**Background**

People in small flats want a proper dining table but have floor space for little more than a bookcase. They need a drop-leaf dining table that stands folded against a wall on most days and opens for meals. It stays in view all the time, so it should suit rooms with traditional furniture in pale wood.

The maker is a small joinery and turning works. It builds in batches and has no metal-forming tools, so all metalwork is bought in.

**Goals**

- Seat four. The open surface is at least 1,100 x 600 mm.
- Work with ordinary dining chairs: surface 720 to 760 mm above the floor, and at least 600 mm of height for the knees.
- Fold to at most 330 mm deep and 750 mm long.
- One person opens and closes it without tools or loose parts. Raising a leaf takes at most 25 N at its free edge.
- A knock from a knee must not let a raised leaf drop.

**Constraints**

- Volume: 400 tables a year.
- Mass: at most 18 kg, so that one person can move it.
- The fixed middle part carries 1,000 N at its centre, as when someone sits on it.
- A raised leaf carries 200 N anywhere 50 mm or more in from its edges, with the other leaf up or down. The table must neither break nor tip.
- It is used in heated rooms, where wood settles at 8 to 10 per cent moisture, on hard floors or thin rugs.

# The design

**What the loads ask for**

The hard case is 200 N near the outer edge of a raised leaf on a table that folds to 330 mm. The 1,000 N on the fixed top is ordinary frame work. The 25 N lift limits the weight of a leaf.

**Holding up a leaf from a narrow base**

1. *The support reaches the floor.* Sliding bearers or brackets under the leaf would be simpler. On the shortest allowed table, 1,100 mm, the load stands 500 mm from the middle, and the feet can stand at most 165 mm out. The load tips with 200 N x 0.335 m = 67 Nm. All 18 kg of table holds back 177 N x 0.165 m = 29 Nm. Bearers lose.

2. *One hinged gate per leaf.* Two half-length gates per leaf would support both corners, but each foot would reach only about 215 mm from the joint. The table would then tip at about 175 N anywhere along the outer edge, and each leaf would need two frames and two movements. One gate, nearly as long as the space between the legs, puts its foot 389 mm out. It is far better at mid-length and worse at the corners. There it misses the brief, and the check below says what must change.

3. *The gate opens 60 degrees.* At 90 degrees its leg would stand near one end of the leaf. At 60 degrees it stands within 1 mm of mid-length.

4. *The gates pivot on diagonally opposite legs.* The table is the same after half a turn, so one gate and one leaf design serve both sides.

**Folding into 295 mm**

5. *Panels.* The top is 660 x 250 mm and each leaf 660 x 505 mm. Open, that gives 250 + 2 x (505 + 1.2) = 1,262 mm. A hanging leaf ends 212 mm above the floor.

6. *Depth.* Each gate is 18 mm thick and lies 2 mm outside an 18 mm long rail. That 38 mm fits within the 44 mm depth of the legs. Hung plumb, the leaves clear the legs by 9.6 mm. Their weight leans them in against the legs, and they keep the gates shut.

7. *18 mm plywood.* A solid pine leaf would move about 4 mm across its width over three points of moisture, and could cup. Plywood stays flat and can be screwed down rigidly. A leaf weighs about 4.1 kg, so the free edge takes half, 20 N. A 25 mm sheet would need 28 N. A 12 mm sheet would be pierced by screws that go 13 to 14.5 mm in.

8. *Square joint edges.* A moulded rule joint would expose the plies and need matched cutters. Square edges with a 1.2 mm gap let the leaf rise 3.4 degrees past level before the edges meet, which is enough to release the gate.

**Keeping gate and hinges out of each other's way**

9. *Leaf hinges over the legs.* Their knuckles hang 8 mm below the top, but the gate passes only 4 mm below it. So the hinges start at 242 mm from mid-length, and the folded gate ends at 241 mm. Each fixed plate lies in a 2 mm step in the leg's top, which supports it 5.6 mm from the pin. With 200 N near one hinge, that hinge takes about 200 N: 200 x 5.6 / 19.9 mm³ = 56 MPa in its three knuckle tabs.

10. *Gate hinges with loose pins.* There is 60 mm above the upper hinge for a pin 48 mm long, so a gate comes off with the top in place.

11. *A beech stop under each leaf.* It fills the 4 mm over the gate. A ramp leads the gate in, a 4 mm catch holds it, and a shoulder ends its swing.

12. *The gate's foot swings 1.5 mm clear of the floor* and settles when the leaf is loaded. More clearance would let the open table rock.

**A frame that leaves knee room**

13. *Legs.* They are beech, 44 mm square at the joints. Between the joints they are turned with five swellings, because they are in view folded or open.

14. *Rails.* They are pine, 18 mm thick: 55 mm high at the top and 32 mm at 120 mm above the floor. The lowest upper rail leaves 663 mm for knees.

15. *Rails set off the leg's centre.* Long rails sit 9 mm inward and end rails 9 mm outward. On the centre line their dowel holes, 23.4 mm deep, would run into each other. Offset, they stay 3.6 mm apart.

**Making, in batches for 400 a year**

- Top and leaves: CNC-routed face down from veneered sheet, with pilots and the stop's housing in one set-up. Pilots leave 3 mm of wood.
- Legs: planed, turned between centres, then bored and stepped. The blocks stay square for jigs and joints.
- Rails and gate uprights: planed, cut to length and bored in jigs. All are 18 mm thick.
- Gate stops: routed from beech strip.
- Finish: clear lacquer, with glue faces masked.
- Bought: 4 leaf hinges 50 x 50 x 2, 4 loose-pin butt hinges 50 x 40, 48 beech dowels 8 x 40, wood screws, and pine veneer edging 22 x 0.6 mm. The edging is wider than the sheet, so it can be trimmed flush.

**Assembly**

1. Screw the fixed gate-hinge plates to the loose hinge legs.
2. Glue each long apron and long stretcher between a hinge leg and a plain leg.
3. Join the two sides with the end rails, hinge legs diagonally opposite. Clamp square.
4. Glue up the gates flat, screw on their hinge plates, hang them and drop in the pins.
5. Edge, trim and lacquer the panels. Hinge the leaves to the top, face down.
6. Set the top on the frame and drive six screws up through the long aprons.
7. Raise the leaves, then glue and screw the stops into their housings.
8. Try each leaf and gate for rubbing.

**Check against the brief**

- Seat four, open surface: met, 1,262 x 660 mm, which gives two places about 630 mm wide along each long side.
- Height: met, 740 mm.
- Knee height: met, 663 mm from the floor to the upper gate rail. Feet go over or under the low rails, which lie 104 to 136 mm up.
- Folded size: met, 295 x 660 mm.
- One person, no tools or loose parts: met. One hand lifts the leaf 2 degrees past level, the other swings the gate, and nothing comes off.
- Lifting force: met, about 20 N.
- Knock on the support: to be tested. The 4 mm catch holds the gate while the leaf is down.
- Mass: met, about 16 kg (panels 10.1, legs 2.6, pine 2.6, hardware and stops 0.5).
- 1,000 N on the top: met. Each long apron takes 500 N, which gives 13 MPa at its middle screw pocket. C24 pine bears 24 x 0.9 / 1.3 = 17 MPa under a short load, so the aprons must be of that grade.
- 200 N on a leaf: **missed at the outer corners**. With one leaf up, the table's weight gives about 36 Nm about the line from the gate's foot to the nearer leg. A load 50 mm inside a corner stands 273 mm outside that line, so the table tips at about 130 N. At mid-length it tips only above 900 N. As for breaking, the hinge tabs' 56 MPa is far below mild steel's yield of about 235 MPa, but the panel and the hinge screws must still be worked out for a corner load. Before release, each leaf needs two half-length gates, with stops to suit, and must shrink to 430 mm, which leaves 1,112 mm of open length: the table then tips at about 175 N x (455 - 215) / (380 - 215) = 250 N. The model doesn't have these changes yet: it still has one gate per leaf and 505 mm leaves. The stops have to be worked out first. To reach 215 mm the half-length gates must open 90 degrees, which puts each stop about 228 mm from mid-length, in front of its own gate's folded stile. Its shoulder, 237 to 262 mm from mid-length, also comes in front of the turned leg. The hanging leaf leaves 11.6 mm of room at the stile and 12 to 17 mm at the leg, and the present stop is 35 mm deep. The new one must fit that room and still end the gate's swing while the leaf is lifted, or both the stile and the leg must make way for it. Still to be checked is that four can sit in places 1,112 / 2 = 556 mm wide with a gate leg in each.
- Heated rooms: met by plywood panels and timber dried to 8 to 10 per cent. Over those two points a 55 mm rail moves about 0.3 mm, and the gates clear the frame and the top by 2 mm or more.
- Floors: to be tested. With 1.5 mm of clearance the gate can drag on a rug or an uneven floor. A rug edge over 1.5 + 2 = 3.5 mm thick meets the foot above its rounding, so the foot needs a larger round. How the foot settles under load also needs a trial.
- 400 a year: not shown yet. The hours for about 8 tables a week, with 32 turned legs, have to be timed on a first batch.

One hazard stays open. Once the joint edges meet, a raised leaf is a 25 to 1 lever on its hinges (505 / 20 mm), so the table must be carried by its fixed top. Half its weight, lifted by a leaf's edge, pulls the hinges with about 2,000 N. If their screws can't be shown to hold that, they must be stronger before release.

One trade-off remains: the fixed leaf-hinge screws lie over the legs, so the top must come off to reach them.

design.py (build123d, millimetres) builds the pieces and their assembly, and ends with product, the parts list, where each made piece names the folder of its shop programs. Its other words: bodies: what moves as one, the first standing still; joins: how the copies of a body hold; joints: a tree, each at 0 in the pose drawn; stops: copies that meet at the end of a range; order: each copy with the way it comes from, and how far; show: about six seconds of the product at work; carries: the load of its use; yearly: how many are made in a year; spec: the ratings, loads, sizes and flows of such a product.

FILE: design.py
"""Gateleg drop-leaf table, folded. The back half is the front half after half a turn."""
from collections import namedtuple
from math import atan, degrees

from build123d import *


# Top and leaves: pine-faced plywood. Pine veneer edging is ironed on oversize and trimmed to the underside and the bevel
HEIGHT, LENGTH, TOP_W = 740, 660, 250
PANEL_T = 18  # a stock sheet that takes the hinge screws
LEAF_W, LEAF_R = 505, 35
LIP_T, LIP_W, LIP_BEVEL = 0.6, 22, 2
PANEL_BEVEL = LIP_BEVEL - LIP_T
JOINT_GAP = 1.2  # between the top and a raised leaf
UNDER = HEIGHT - PANEL_T
LIP_SECTION = ((0, 0), (0, PANEL_T - LIP_BEVEL), (-LIP_T, PANEL_T - PANEL_BEVEL), (-LIP_T, 0))

# Legs: a block, a collar, five swellings, a collar, a block, a cup and a flared foot
LEG, LEG_X, LEG_Y = 44, 265, 98
EASE = 1.5  # on the long edges of all planed stock
FOOT_D, FOOT_ROUND, ANKLE_Z, ANKLE_ROUND = 44, 5, 37, 40
BEAD_D, BEAD_Z = 42, (60, 185, 594)  # the cup over the foot and the two collars
NECKS = ((13.5, 46), (18, 66), (17, 176), (13.5, 196), (14, 586), (17.5, 601))  # radius and height under and over each bead
NECK_ROUND = 2  # the turning tool's nose
BLOCK_R, LOW_BLOCK, HIGH_BLOCK = 32, (78, 162), 610  # where the turned shoulders run out beyond the corners
SWELLS, SWELL_PITCH, SWELL_MID = 5, 80, 391
WAIST_D, WAIST_L, WAIST_RISE = 30, 32, 2.4
RELIEF_W = 20  # step in the leg's top, on which the leaf hinge's fixed plate rests

# Rails, dowelled to the legs
RAIL_T, APRON_H, STRETCHER_H, STRETCHER_Z = 18, 55, 32, 120
APRON_Z = UNDER - APRON_H / 2
LONG_SPAN, END_SPAN = 2 * LEG_X - LEG, 2 * LEG_Y - LEG
RAIL_OFF = RAIL_T / 2  # one face of each rail lies on the leg's centre line
DOWEL_D, DOWEL_L, DOWEL_CHAMFER, FLUTES, FLUTE_R = 8, 40, 1, 16, 0.4  # two to a joint
DOWEL_BORE, WIDE_PITCH, NARROW_PITCH = DOWEL_L / 2 + 1, 32, 14

# Gates: a short stile hinged to a leg, two rails, and a leg that settles on the floor under a loaded leaf
STILE_W, STILE_FOOT, GATE_LEG_W = 45, 80, 35
STILE_GAP, GATE_END_GAP, GATE_SIDE_GAP = 2, 5, 2
GATE_DROP, GATE_SWING = 4, 60  # room under the top, and the angle when open
GATE_FOOT, GATE_NOSE = 1.5, 2  # the leg swings clear of the floor, and its rounded ends ride over a rug and up the stop
GATE_TOP = UNDER - GATE_DROP
GATE_RAIL_Z = GATE_TOP - APRON_H / 2  # upper rail
GATE_Y = LEG_Y + GATE_SIDE_GAP + RAIL_T / 2
STILE_X = LONG_SPAN / 2 - STILE_GAP - STILE_W / 2
GATE_LEG_X = -LONG_SPAN / 2 + GATE_END_GAP + GATE_LEG_W / 2
GATE_SPAN = STILE_X - GATE_LEG_X - (STILE_W + GATE_LEG_W) / 2
GATE_MID = GATE_LEG_X + (GATE_LEG_W + GATE_SPAN) / 2

# Gate stop under each leaf: a ramp, a seat for the gate, and a shoulder that meets it at any lift of the leaf
STOP_W, STOP_T, STOP_BACK, STOP_R, STOP_SCREW_PITCH, STOP_SINK = 40, 35, 25, 7, 20, 1
SEAT_W, CATCH, RAMP_L, RAMP_LAND = RAIL_T + 2, 4, 35, 6
HOUSING_DEEP, HOUSING_PLAY = 2, 0.2  # the stop is let in, so that its ramp rises out of the leaf without a step
STOP_FRONT, STOP_END = -SEAT_W / 2 - RAMP_LAND - RAMP_L, SEAT_W / 2 + STOP_BACK
STOP_SECTION = (
    (STOP_FRONT, -HOUSING_DEEP), (STOP_END, -HOUSING_DEEP), (STOP_END, STOP_T), (SEAT_W / 2, STOP_T), (SEAT_W / 2, GATE_DROP),
    (-SEAT_W / 2, GATE_DROP), (-SEAT_W / 2, GATE_DROP + CATCH), (STOP_FRONT + RAMP_L, GATE_DROP + CATCH), (STOP_FRONT, 0))

# Steel table hinges 50 x 50 x 2 for the leaves and butt hinges 50 x 40 x 1.2 for the gates
Hinge = namedtuple("Hinge", "width plate knuckle pin knuckles holes hole sink")
HINGE_L, PIN_TIP, PIN_ROOM = 50, 1.6, 60  # a loose pin is drawn upward into this room
LEAF_HINGE = Hinge(width=50, plate=2, knuckle=8, pin=4, knuckles=5, holes=((13, -17), (18, 0), (13, 17)), hole=3.9, sink=7)
GATE_HINGE = Hinge(width=40, plate=1.2, knuckle=5.5, pin=3, knuckles=3, holes=((13, -17), (13, 17)), hole=3.6, sink=6.6)
LEAF_HINGE_X = (LONG_SPAN + HINGE_L) / 2 - 1  # just outside the gate's path
GATE_HINGE_Z, PIN_PROUD = (123, UNDER - PIN_ROOM - HINGE_L / 2), 3.5
HINGE_SEAT_L, HINGE_SEAT_DEEP = HINGE_L + 1, GATE_HINGE.knuckle - STILE_GAP
LEAF_PIN = Vector(0, -(TOP_W + JOINT_GAP) / 2, UNDER - LEAF_HINGE.knuckle / 2)
GATE_PIN = Vector((LONG_SPAN - GATE_HINGE.knuckle) / 2, -GATE_Y - RAIL_T / 2 - PIN_PROUD, 0)

# Countersunk wood screws 3.5 x 16, 3.5 x 20 and 4 x 40
SCREW_D, SCREW_L, GATE_SCREW_L, SCREW_CLEAR, PILOT_D = 3.5, 16, 20, 3.9, 2.4
TOP_SCREW_D, TOP_SCREW_L, TOP_SCREW_CLEAR, TOP_PILOT_D = 4, 40, 4.5, 2.7
TOP_SCREW_X, TOP_SCREW_Y = (-200, 0, 200), LEG_Y - RAIL_OFF
TOP_SCREW_BITE, POCKET_D, PILOT_DEEP = 14.5, 10, 15
GATE_PILOT_DEEP, GATE_PILOT_MOUTH = 19.2, 5  # the mouth is eased, so that the screw's head bears on the plate alone
DRILL_POINT = 0.3  # length of a 118 degree point, in diameters
HEAD_DEEP = APRON_H + TOP_SCREW_BITE - TOP_SCREW_L  # the head lies this far up its pocket
POCKET_DEEP = HEAD_DEEP + DRILL_POINT * 2 * TOP_SCREW_D


def turned_about(point, angles):
    return Pos(point) * Rot(*angles) * Pos(-point)


# Places in the front half; a leaf is laid out raised, then hung
SIDES = (Rot(0, 0, 0), Rot(0, 0, 180))  # front, back
HANG = turned_about(LEAF_PIN, (90, 0, 0))
SHUT = turned_about(GATE_PIN, (0, 0, 180))
RAISED_LEAF = Pos(0, -TOP_W / 2 - JOINT_GAP, UNDER)
RAISED_STOP = turned_about(GATE_PIN, (0, 0, GATE_SWING)) * Pos(GATE_LEG_X, (SEAT_W - RAIL_T) / 2 - GATE_Y, UNDER) * Rot(180, 0, 0)
STOP_ON_LEAF = RAISED_LEAF.inverse() * RAISED_STOP
LEAF_HINGES = [Plane((x, LEAF_PIN.Y, UNDER), (0, -1, 0), (0, 0, -1)).location for x in (-LEAF_HINGE_X, LEAF_HINGE_X)]
GATE_HINGES = [Plane((LONG_SPAN / 2, GATE_PIN.Y, z), (0, -1, 0), (-1, 0, 0)).location for z in GATE_HINGE_Z]
STOP_HOLES = [(s * STOP_SCREW_PITCH / 2, 0) for s in (-1, 1)]
Rail = namedtuple("Rail", "span height pitch place")
LONG_APRON = Rail(LONG_SPAN, APRON_H, WIDE_PITCH, Pos(0, RAIL_OFF - LEG_Y, APRON_Z))
LONG_STRETCHER = Rail(LONG_SPAN, STRETCHER_H, NARROW_PITCH, Pos(0, RAIL_OFF - LEG_Y, STRETCHER_Z))
END_APRON = Rail(END_SPAN, APRON_H, WIDE_PITCH, Pos(LEG_X + RAIL_OFF, 0, APRON_Z) * Rot(0, 0, 90))
END_STRETCHER = Rail(END_SPAN, STRETCHER_H, NARROW_PITCH, Pos(LEG_X + RAIL_OFF, 0, STRETCHER_Z) * Rot(0, 0, 90))
UPPER_GATE_RAIL = Rail(GATE_SPAN, APRON_H, WIDE_PITCH, Pos(GATE_MID, -GATE_Y, GATE_RAIL_Z))
LOWER_GATE_RAIL = Rail(GATE_SPAN, STRETCHER_H, NARROW_PITCH, Pos(GATE_MID, -GATE_Y, STRETCHER_Z))
RAILS = (LONG_APRON, LONG_STRETCHER, END_APRON, END_STRETCHER, UPPER_GATE_RAIL, LOWER_GATE_RAIL)

# Pilot and dowel holes, each in its own piece's coordinates
TOP_PILOTS = [(x, s * TOP_SCREW_Y) for s in (-1, 1) for x in TOP_SCREW_X]
TOP_HINGE_PILOTS = [(e * LEAF_HINGE_X + v, s * (LEAF_PIN.Y + u)) for s in (-1, 1) for e in (-1, 1) for u, v in LEAF_HINGE.holes]
LEAF_PILOTS = [(e * LEAF_HINGE_X + v, JOINT_GAP / 2 - u) for e in (-1, 1) for u, v in LEAF_HINGE.holes]
LEAF_PILOTS += [tuple((STOP_ON_LEAF * Pos(p)).position)[:2] for p in STOP_HOLES]
LEG_PILOTS = [(GATE_PIN.Y + LEG_Y + u, z + v) for z in GATE_HINGE_Z for u, v in GATE_HINGE.holes]
STILE_PILOTS = [(GATE_PIN.Y + GATE_Y + u, z + v) for z in GATE_HINGE_Z for u, v in GATE_HINGE.holes]
LEG_DOWELS = [z + s * pitch / 2 for z, pitch in ((STRETCHER_Z, NARROW_PITCH), (APRON_Z, WIDE_PITCH)) for s in (-1, 1)]
GATE_DOWELS = [z + s * pitch / 2 for z, pitch in ((STRETCHER_Z, NARROW_PITCH), (GATE_RAIL_Z, WIDE_PITCH)) for s in (-1, 1)]
DOWEL_DEEP = DOWEL_BORE + DRILL_POINT * DOWEL_D


def drilled(d, deep=PILOT_DEEP):
    """A blind hole from the origin up +z, deep to the drill's tip."""
    with BuildPart() as hole:
        with BuildSketch(Plane.XZ):
            Polygon((0, 0), (d / 2, 0), (d / 2, deep - DRILL_POINT * d), (0, deep), align=None)
        revolve(axis=Axis.Z)
    return hole.part


def gate_pilot():
    with BuildPart() as hole:
        add(drilled(PILOT_D, GATE_PILOT_DEEP))
        Cone(GATE_PILOT_MOUTH / 2, 0, GATE_PILOT_MOUTH / 2, align=(Align.CENTER, Align.CENTER, Align.MIN))
    return hole.part


def dowel_holes(x, y, heights, inward):
    """A row of dowel holes, one over the other, in an upright face."""
    return [Plane((x, y, z), z_dir=inward).location * drilled(DOWEL_D, DOWEL_DEEP) for z in heights]


def stop_outline(play=0):
    with BuildSketch() as outline:
        with Locations((0, (STOP_FRONT + STOP_END) / 2)):
            RectangleRounded(STOP_W + play, STOP_END - STOP_FRONT + play, STOP_R + play / 2)
    return outline.sketch


def make_top():
    with BuildPart() as top:
        with BuildSketch():
            Rectangle(LENGTH - 2 * LIP_T, TOP_W - 2 * LIP_T)
        extrude(amount=PANEL_T)
        chamfer(top.edges().group_by(Axis.Z)[-1], PANEL_BEVEL)
        with Locations(*TOP_HINGE_PILOTS):
            add(drilled(PILOT_D), mode=Mode.SUBTRACT)
        with Locations(*TOP_PILOTS):
            add(drilled(TOP_PILOT_D), mode=Mode.SUBTRACT)
    return top.part


def make_leaf():
    with BuildPart() as leaf:
        with BuildSketch() as outline:
            with Locations((0, -LEAF_W / 2)):
                Rectangle(LENGTH - 2 * LIP_T, LEAF_W - 2 * LIP_T)
            fillet(outline.vertices().group_by(Axis.Y)[0], LEAF_R - LIP_T)
        extrude(amount=PANEL_T)
        chamfer(leaf.edges().group_by(Axis.Z)[-1], PANEL_BEVEL)
        with BuildSketch(STOP_ON_LEAF):
            add(stop_outline(HOUSING_PLAY))
        extrude(amount=-HOUSING_DEEP, mode=Mode.SUBTRACT)
        with Locations(*LEAF_PILOTS):
            add(drilled(PILOT_D), mode=Mode.SUBTRACT)
    return leaf.part


def lipping(length):
    """A strip of edging along x, as trimmed, its show face on y = 0."""
    with BuildPart() as strip:
        with BuildSketch(Plane.YZ):
            Polygon(*LIP_SECTION[::-1], align=None)
        extrude(amount=length / 2, both=True)
    return strip.part


def make_long_lipping():
    return lipping(LENGTH)


def make_end_lipping():
    return lipping(TOP_W - 2 * LIP_T)


def make_leaf_band():
    """One strip of edging round the leaf's three free edges, as trimmed."""
    with BuildPart() as band:
        with BuildSketch() as outline:
            with Locations((0, -LEAF_W / 2)):
                Rectangle(LENGTH, LEAF_W)
            fillet(outline.vertices().group_by(Axis.Y)[0], LEAF_R)
        extrude(amount=PANEL_T)
        chamfer(band.edges().group_by(Axis.Z)[-1].sort_by(Axis.Y)[:-1], LIP_BEVEL)
        with BuildSketch():
            offset(outline.sketch, -LIP_T)
            with Locations((0, -LIP_T / 2)):
                Rectangle(LENGTH, LIP_T)
        extrude(amount=PANEL_T, mode=Mode.SUBTRACT)
    return band.part


def leg_profile():
    """Half section of the turning: x is the radius, y the height."""
    ankle, waist, flank = NECKS[0][0], WAIST_D / 2, WAIST_D / 2 + WAIST_RISE
    heights = [SWELL_MID + (k + 1 - SWELLS / 2) * SWELL_PITCH for k in range(SWELLS - 1)]
    with BuildSketch() as profile:
        with BuildLine():
            FilletPolyline((0, 0), (FOOT_D / 2, 0), (ankle, ANKLE_Z), NECKS[0], radius=(FOOT_ROUND, ANKLE_ROUND))
            for under, z, over in zip(NECKS[::2], BEAD_Z, NECKS[1::2]):
                ThreePointArc(under, (BEAD_D / 2, z), over)
            Polyline(NECKS[1], *[(BLOCK_R, z) for z in LOW_BLOCK], NECKS[2])
            waists = [ThreePointArc((flank, z - WAIST_L / 2), (waist, z), (flank, z + WAIST_L / 2)) for z in heights]
            TangentArc(waists[0] @ 0, NECKS[3], tangent=-(waists[0] % 0))
            for below, end in zip(waists, [w @ 0 for w in waists[1:]] + [NECKS[4]]):
                TangentArc(below @ 1, end, tangent=below % 1)
            Polyline(NECKS[5], (BLOCK_R, HIGH_BLOCK), (BLOCK_R, UNDER), (0, UNDER), (0, 0))
        make_face()
    return profile.sketch


def leg(hand):
    """A front leg: hand is 1 for the right one and -1 for the left."""
    with BuildPart() as post:
        with BuildSketch():
            RectangleRounded(LEG, LEG, EASE)
        extrude(amount=UNDER)
        with BuildSketch(Plane.XZ) as turning:
            add(leg_profile())
            fillet([turning.vertices().sort_by_distance(neck)[0] for neck in NECKS], NECK_ROUND)
        revolve(axis=Axis.Z, mode=Mode.INTERSECT)
        add(dowel_holes(-hand * LEG / 2, RAIL_OFF, LEG_DOWELS, (hand, 0, 0)), mode=Mode.SUBTRACT)
        add(dowel_holes(hand * RAIL_OFF, LEG / 2, LEG_DOWELS, (0, -1, 0)), mode=Mode.SUBTRACT)
        with Locations((0, (RELIEF_W - LEG) / 2, UNDER - LEAF_HINGE.plate / 2)):
            Box(LEG, RELIEF_W, LEAF_HINGE.plate, mode=Mode.SUBTRACT)
    return post.part


def make_plain_leg():
    return leg(-1)


def make_hinge_leg():
    with BuildPart() as post:
        add(leg(1))
        with Locations(Plane.YZ.offset(-LEG / 2)), Locations(*LEG_PILOTS):
            add(gate_pilot(), mode=Mode.SUBTRACT)
    return post.part


def rail(size):
    """A rail along x, bored for two dowels at each end."""
    with BuildPart() as bar:
        with BuildSketch(Plane.YZ):
            RectangleRounded(RAIL_T, size.height, EASE)
        extrude(amount=size.span / 2, both=True)
        for end in (-1, 1):
            add(dowel_holes(end * size.span / 2, 0, (-size.pitch / 2, size.pitch / 2), (-end, 0, 0)), mode=Mode.SUBTRACT)
    return bar.part


def make_long_apron():
    with BuildPart() as apron:
        add(rail(LONG_APRON))
        with Locations(*[(x, 0, -APRON_H / 2) for x in TOP_SCREW_X]):
            add(drilled(POCKET_D, POCKET_DEEP), mode=Mode.SUBTRACT)
        with Locations(*[Location((x, 0, HEAD_DEEP - APRON_H / 2), (180, 0, 0)) for x in TOP_SCREW_X]):
            CounterSinkHole(TOP_SCREW_CLEAR / 2, TOP_SCREW_D, counter_sink_angle=90)
    return apron.part


def make_end_apron():
    return rail(END_APRON)


def make_long_stretcher():
    return rail(LONG_STRETCHER)


def make_end_stretcher():
    return rail(END_STRETCHER)


def make_upper_gate_rail():
    return rail(UPPER_GATE_RAIL)


def make_lower_gate_rail():
    return rail(LOWER_GATE_RAIL)


def upright(width, foot, toward):
    """A gate upright from foot to the gate's top, bored in the edge that looks toward +x or -x."""
    with BuildPart() as bar:
        with BuildSketch(Plane.XY.offset(foot)):
            RectangleRounded(width, RAIL_T, EASE)
        extrude(amount=GATE_TOP - foot)
        add(dowel_holes(toward * width / 2, 0, GATE_DOWELS, (-toward, 0, 0)), mode=Mode.SUBTRACT)
    return bar.part


def make_gate_leg():
    with BuildPart() as post:
        add(upright(GATE_LEG_W, GATE_FOOT, 1))
        with BuildSketch(Plane.YZ):
            with Locations((0, (GATE_FOOT + GATE_TOP) / 2)):
                RectangleRounded(RAIL_T, GATE_TOP - GATE_FOOT, GATE_NOSE)
        extrude(amount=GATE_LEG_W, both=True, mode=Mode.INTERSECT)
    return post.part


def make_gate_stile():
    with BuildPart() as stile:
        add(upright(STILE_W, STILE_FOOT, -1))
        with Locations(*[((STILE_W - HINGE_SEAT_DEEP) / 2, 0, z) for z in GATE_HINGE_Z]):
            Box(HINGE_SEAT_DEEP, RAIL_T, HINGE_SEAT_L, mode=Mode.SUBTRACT)
        with Locations(*[Location((STILE_W / 2 - HINGE_SEAT_DEEP, y, z), (0, -90, 0)) for y, z in STILE_PILOTS]):
            add(gate_pilot(), mode=Mode.SUBTRACT)
    return stile.part


def make_gate_stop():
    with BuildPart() as stop:
        with BuildSketch(Plane.YZ):
            Polygon(*STOP_SECTION, align=None)
        extrude(amount=STOP_W / 2, both=True)
        with BuildSketch():
            add(stop_outline())
        extrude(amount=STOP_T, both=True, mode=Mode.INTERSECT)
        with Locations(Plane.XY.offset(GATE_DROP)), Locations(*STOP_HOLES):
            CounterSinkHole(SCREW_CLEAR / 2, SCREW_D + STOP_SINK, counter_sink_angle=90)
    return stop.part


def hinge_plate(hinge, side):
    """The fixed (-1) or moving (1) plate of a hinge that is open flat: its back on z = 0, the pin along y."""
    pitch, r = HINGE_L / hinge.knuckles, hinge.knuckle / 2
    with BuildPart() as plate:
        with Locations((side * (hinge.width / 2 + r + 0.2) / 2, 0, hinge.plate / 2)):
            Box(hinge.width / 2 - r - 0.2, HINGE_L, hinge.plate)
        for k in range(side > 0, hinge.knuckles, 2):
            y, wide = (k + 0.5) * pitch - HINGE_L / 2, pitch - 0.15 * (0 < k < hinge.knuckles - 1)
            with Locations((side * (r + 0.2) / 2, y, hinge.plate / 2)):
                Box(r + 0.2, wide, hinge.plate)
            with Locations((0, y, r)):
                Cylinder(r, wide, rotation=(90, 0, 0))
        with Locations((0, 0, r)):
            Cylinder(hinge.pin / 2 + 0.03, HINGE_L, rotation=(90, 0, 0), mode=Mode.SUBTRACT)
        with Locations(*[(side * u, v, hinge.plate) for u, v in hinge.holes]):
            CounterSinkHole(hinge.hole / 2, hinge.sink / 2, counter_sink_angle=90)
    return plate.part


def make_leaf_hinge_fixed_plate():
    with BuildPart() as plate:
        add(hinge_plate(LEAF_HINGE, -1))
        with Locations((0, 0, LEAF_HINGE.knuckle / 2)):
            Cylinder(LEAF_HINGE.pin / 2, HINGE_L, rotation=(90, 0, 0))
        with Locations(*[(0, e * (HINGE_L - 1) / 2, LEAF_HINGE.knuckle / 2) for e in (-1, 1)]):
            Cylinder(LEAF_HINGE.pin / 2 + 0.1, 1, rotation=(90, 0, 0))  # the pin's riveted ends
    return plate.part


def make_gate_hinge_fixed_plate():
    with BuildPart() as plate:
        add(hinge_plate(GATE_HINGE, -1))
        with Locations((0, -(HINGE_L + PIN_TIP) / 2, GATE_HINGE.knuckle / 2)):
            Cylinder(GATE_HINGE.knuckle / 2, PIN_TIP, rotation=(90, 0, 0))
    return plate.part


def make_gate_hinge_pin():
    under_head = Plane((0, HINGE_L / 2, GATE_HINGE.knuckle / 2), z_dir=(0, 1, 0))
    with BuildPart() as pin:
        with BuildSketch(under_head):
            Circle(GATE_HINGE.knuckle / 2)
        extrude(amount=PIN_TIP)
        with BuildSketch(under_head):
            Circle(GATE_HINGE.pin / 2)
        extrude(amount=2 * PIN_TIP - HINGE_L)
    return pin.part


def make_dowel():
    with BuildPart() as dowel:
        Cylinder(DOWEL_D / 2, DOWEL_L)
        chamfer(dowel.edges().filter_by(GeomType.CIRCLE), DOWEL_CHAMFER)
        with PolarLocations(DOWEL_D / 2, FLUTES, 180 / FLUTES):
            Cylinder(FLUTE_R, DOWEL_L, mode=Mode.SUBTRACT)
    return dowel.part


def make_wood_screw(d, length):
    with BuildPart() as screw:
        with BuildSketch(Plane.XZ):
            Polygon((0, 0), (0, -length), (0.1, -length), (d / 2, 1.2 * d - length), (d / 2, -d / 2), (d, 0), align=None)
        revolve(axis=Axis.Z)
    return screw.part


def screw_seats(hinge, fixed, moving):
    """Where a hinge's screws sit: in the fixed plates, then in the moving ones."""
    head = hinge.plate + SCREW_D - hinge.sink / 2
    return [place * Pos(side * u, v, head) for side, places in ((-1, fixed), (1, moving)) for place in places for u, v in hinge.holes]


def pair(piece, *places):
    """The front half's copies, then the back half's."""
    return [side * place * piece for side in SIDES for place in places]

if __name__ == "__main__":
    long_lipping, screw = make_long_lipping(), make_wood_screw(SCREW_D, SCREW_L)
    hanging, shut = [HANG * h for h in LEAF_HINGES], [SHUT * h for h in GATE_HINGES]
    dowel_seats = [r.place * Location((end * r.span / 2, 0, s * r.pitch / 2), (0, 90, 0)) for r in RAILS for end in (-1, 1) for s in (-1, 1)]
    assembly = Compound(children=[
        *pair(make_hinge_leg(), Pos(LEG_X, -LEG_Y, 0)),  # Hinge leg
        *pair(make_plain_leg(), Pos(-LEG_X, -LEG_Y, 0)),  # Plain leg
        *pair(make_long_apron(), LONG_APRON.place),  # Long apron
        *pair(make_long_stretcher(), LONG_STRETCHER.place),  # Long stretcher
        *pair(make_end_apron(), END_APRON.place),  # End apron
        *pair(make_end_stretcher(), END_STRETCHER.place),  # End stretcher
        Pos(0, 0, UNDER) * make_top(),  # Top-1
        *pair(long_lipping, Pos(0, -TOP_W / 2, UNDER) * Rot(0, 0, 180), HANG * RAISED_LEAF),  # Long lipping
        *pair(make_end_lipping(), Pos(LENGTH / 2, 0, UNDER) * Rot(0, 0, -90)),  # End lipping
        *pair(make_leaf(), HANG * RAISED_LEAF),  # Leaf
        *pair(make_leaf_band(), HANG * RAISED_LEAF),  # Leaf band
        *pair(make_gate_stop(), HANG * RAISED_STOP),  # Gate stop
        *pair(make_gate_stile(), Pos(STILE_X, -GATE_Y, 0)),  # Gate stile
        *pair(make_gate_leg(), Pos(GATE_LEG_X, -GATE_Y, 0)),  # Gate leg
        *pair(make_upper_gate_rail(), UPPER_GATE_RAIL.place),  # Upper gate rail
        *pair(make_lower_gate_rail(), LOWER_GATE_RAIL.place),  # Lower gate rail
        *pair(make_dowel(), *dowel_seats),  # Dowel
        *pair(make_leaf_hinge_fixed_plate(), *LEAF_HINGES),  # Leaf hinge fixed plate
        *pair(hinge_plate(LEAF_HINGE, 1), *hanging),  # Leaf hinge moving plate
        *pair(make_gate_hinge_fixed_plate(), *GATE_HINGES),  # Gate hinge fixed plate
        *pair(hinge_plate(GATE_HINGE, 1), *shut),  # Gate hinge moving plate
        *pair(make_gate_hinge_pin(), *GATE_HINGES),  # Gate hinge pin
        *pair(screw, *screw_seats(LEAF_HINGE, LEAF_HINGES, hanging)),  # Leaf hinge screw
        *pair(make_wood_screw(SCREW_D, GATE_SCREW_L), *screw_seats(GATE_HINGE, GATE_HINGES, shut)),  # Gate hinge screw
        *pair(screw, *[HANG * RAISED_STOP * Pos(x, y, GATE_DROP - STOP_SINK) for x, y in STOP_HOLES]),  # Stop screw
        *pair(make_wood_screw(TOP_SCREW_D, TOP_SCREW_L), *[Pos(x, -TOP_SCREW_Y, UNDER - APRON_H + HEAD_DEEP) * Rot(180, 0, 0) for x in TOP_SCREW_X]),  # Top screw
    ])


def share(name, half, count):
    """The names of the copies in the front (1) or back (2) half."""
    return [f"{name}-{(half - 1) * count + k + 1}" for k in range(count)]


def glued(these, those):
    return [[a, b, "glue"] for a in these for b in those]


def dowelled(names):
    return [f"@dowelled {name}" for name in names]


def put(names, way=None, travel=30):
    return {"put": names, "from": way, "travel": travel} if way else {"put": names}


LOW_SWELL_Z = SWELL_MID - SWELLS // 2 * SWELL_PITCH
LEAF_IN = degrees(atan((LEAF_HINGE.knuckle / 2 - LEAF_PIN.Y - LEG_Y - BEAD_D / 2) / (LEAF_PIN.Z - LOW_SWELL_Z)))  # the leaf meets the legs
LEAF_UP = 90 + 2 * degrees(atan(JOINT_GAP / 2 / (PANEL_T - LIP_BEVEL + LEAF_HINGE.knuckle / 2)))  # the lippings meet
LEAF_CLEAR = 92  # the stop's catch clears the gate
GATE_IN = degrees(atan(GATE_SIDE_GAP / (GATE_PIN.X - GATE_LEG_X + GATE_LEG_W / 2)))  # the gate meets the long rails

bodies, joins, joints, stops, show = {"frame": []}, [], [], [], []
dowel_rails, glue_sides, hang_gates, build_leaves, lip_top, hang_leaves, fasten = [], [], [], [], [], [], []
for n, side, s in ((1, "front", 1), (2, "back", -1)):
    leaf, gate, gate_pin = f"{side} leaf", f"{side} gate", [s * GATE_PIN.X, s * GATE_PIN.Y, GATE_HINGE_Z[0]]
    panel, band, stop, stile, gate_leg, hinge_leg, plain_leg = (
        f"{name}-{n}" for name in ("Leaf", "Leaf band", "Gate stop", "Gate stile", "Gate leg", "Hinge leg", "Plain leg"))
    top_lip, leaf_lip = share("Long lipping", n, 2)
    rails = [f"{name}-{n}" for name in ("Long apron", "Long stretcher", "End apron", "End stretcher", "Upper gate rail", "Lower gate rail")]
    long_rails, gate_rails, dowels = rails[:2], rails[4:], share("Dowel", n, 4 * len(rails))
    leaf_fixed, leaf_moving, gate_fixed, gate_moving = (share(f"{a} hinge {b} plate", n, 2) for a in ("Leaf", "Gate") for b in ("fixed", "moving"))
    leaf_screws, gate_screws, stop_screws = share("Leaf hinge screw", n, 12), share("Gate hinge screw", n, 8), share("Stop screw", n, 2)
    right, left, out, inward = [s, 0, 0], [-s, 0, 0], [0, -s, 0], [0, s, 0]

    bodies[leaf] = [panel, band, leaf_lip, stop, *stop_screws, *leaf_moving, *leaf_screws[6:]]
    bodies[gate] = [stile, gate_leg, *gate_rails, *dowels[-8:], *gate_moving, *gate_screws[4:]]
    joins += glued([band, leaf_lip, stop], [panel]) + glued([top_lip, f"End lipping-{n}"], ["Top-1"])
    ends = ({plain_leg: left, hinge_leg: right}, {hinge_leg: out, f"Plain leg-{3 - n}": inward}, {gate_leg: left, stile: right})
    for k, bar in enumerate(rails):
        steps = [put([bar])]
        for end, (post, way) in enumerate(ends[k // 2].items()):
            two = dowels[4 * k + 2 * end:][:2]
            joins += glued([bar], [post]) + glued(two, [bar, post])
            steps += [put(two, way)]
        dowel_rails += [{"group": f"dowelled {bar}", "steps": steps}]

    # The raised leaf rests on the gate, and the gate is caught in the seat of the stop.
    joints += [
        {"name": leaf, "type": "hinge", "on": "frame", "moves": leaf, "at": [0, s * LEAF_PIN.Y, LEAF_PIN.Z], "axis": left,
         "range": [-LEAF_IN, LEAF_UP], "holds_by": [gate_leg, stop]},
        {"name": gate, "type": "hinge", "on": "frame", "moves": gate, "at": gate_pin, "axis": [0, 0, 1],
         "range": [-GATE_IN, GATE_SWING], "after": {leaf: LEAF_CLEAR}, "holds_by": [gate_leg, stop]}]
    stops += [
        {"joint": leaf, "at": -LEAF_IN, "between": [panel, hinge_leg]},
        {"joint": leaf, "at": LEAF_UP, "between": [top_lip, leaf_lip]},
        {"joint": gate, "at": -GATE_IN, "between": [gate_leg, f"Long stretcher-{n}"]},
        {"joint": gate, "at": GATE_SWING, "between": [gate_leg, stop]}]
    show += [{"move": {leaf: LEAF_CLEAR}, "seconds": 1.4}, {"move": {gate: GATE_SWING}, "seconds": 1.1}, {"move": {leaf: 90}, "seconds": 0.5}]

    glue_sides += [
        {"group": f"{side} hinge leg", "steps": [put([hinge_leg]), put(gate_fixed, left), put(gate_screws[:4], left)]},
        {"group": f"{side} side", "steps": [put([plain_leg]), put(dowelled(long_rails), right), put([f"@{side} hinge leg"], right)]}]
    hang_gates += [
        {"group": gate, "steps": [
            put([gate_leg]), put(dowelled(gate_rails), right), put([stile], right), put(gate_moving, right), put(gate_screws[4:], right)]},
        {**put([f"@{gate}"], [-s, -s, 0]), "turn": {"at": gate_pin, "axis": [0, 0, 1], "angle": GATE_SWING}},
        put(share("Gate hinge pin", n, 2), [0, 0, 1], HINGE_L + 5)]
    build_leaves += [{"group": leaf, "steps": [
        put([panel]), put([band], out), put([leaf_lip], [0, 0, 1]), put(leaf_fixed + leaf_moving, inward), put(leaf_screws[6:], inward)]}]
    lip_top += [put([top_lip], out), put([f"End lipping-{n}"], right)]
    hang_leaves += [put([f"@{leaf}"], [0, 0, -1]), put(leaf_screws[:6], [0, 0, -1])]
    between_legs = [[0, s * TOP_SCREW_Y, 0], [LENGTH, 0, 0]]
    fasten += [{"put": share("Top screw", n, len(TOP_SCREW_X)), "path": [[0, 0, -2 * APRON_H], *between_legs]},
               {"put": [stop], "path": between_legs}, {"put": stop_screws, "path": between_legs}]

WOODS = {
    "pine": ("Long apron", "Long stretcher", "End apron", "End stretcher", "Gate stile", "Gate leg", "Upper gate rail", "Lower gate rail"),
    "beech": ("Hinge leg", "Plain leg", "Gate stop"),
    "plywood": ("Top", "Leaf")}
EDGING = {"Long lipping": LENGTH, "End lipping": TOP_W, "Leaf band": LENGTH + 2 * LEAF_W}  # lengths off the roll
HINGES = {
    "heavy table hinge 50 x 50 x 2, steel, 3 screws a leaf": {"Leaf hinge fixed plate": 29.8, "Leaf hinge moving plate": 21.6},
    "loose-pin butt hinge 50 x 40 x 1.2, flat tips, steel, 7 kg a pair": {
        "Gate hinge fixed plate": 12.2, "Gate hinge moving plate": 10.2, "Gate hinge pin": 3.1}}

product = {
    "name": "Gateleg drop-leaf table",
    "yearly": 400,
    "pieces": {
        **{name: {"folder": name.lower().replace(" ", "_"), "material": wood, "finish": "beech" if wood == "beech" else "pine"}
           for wood, names in WOODS.items() for name in names},
        **{name: {"bought": unit, "material": "zinc steel", "finish": "zinc steel", "grams": grams}
           for unit, parts in HINGES.items() for name, grams in parts.items()},
        **{name: {"bought": f"iron-on pine veneer edging {LIP_W} x {LIP_T}, {length} off the roll", "material": "pine", "finish": "pine"}
           for name, length in EDGING.items()},
        "Dowel": {"bought": f"wood dowel {DOWEL_D} x {DOWEL_L}, beech, fluted", "material": "beech", "finish": "beech", "grams": 1.34},
        **{name: {"bought": f"WOOD {SCREW_D}x{SCREW_L}"} for name in ("Leaf hinge screw", "Stop screw")},
        "Gate hinge screw": {"bought": f"WOOD {SCREW_D}x{GATE_SCREW_L}"},
        "Top screw": {"bought": f"WOOD {TOP_SCREW_D}x{TOP_SCREW_L}"}},
    "bodies": bodies,
    "joins": joins,
    "joints": joints,
    "stops": stops,
    "order": [
        *dowel_rails, *glue_sides, put(["@front side"]), put(dowelled(["End apron-1", "End apron-2", "End stretcher-1", "End stretcher-2"]), [0, 1, 0]),
        put(["@back side"], [0, 1, 0]), *hang_gates, *build_leaves, {"group": "table top", "steps": [put(["Top-1"]), *lip_top, *hang_leaves]},
        put(["@table top"], [0, 0, 1], HEIGHT), *fasten],
    "show": show,
    # A raised leaf carries 200 N along its joint or its centre line, and 130 N near an outer corner, where more tips the table.
    "carries": [{"on": ["Top-1"], "newtons": 1000}, {"on": ["Leaf-1"], "newtons": 200}],
    "spec": {"size": [LENGTH, TOP_W + JOINT_GAP + LEAF_HINGE.knuckle + 2 * PANEL_T, HEIGHT]},
}
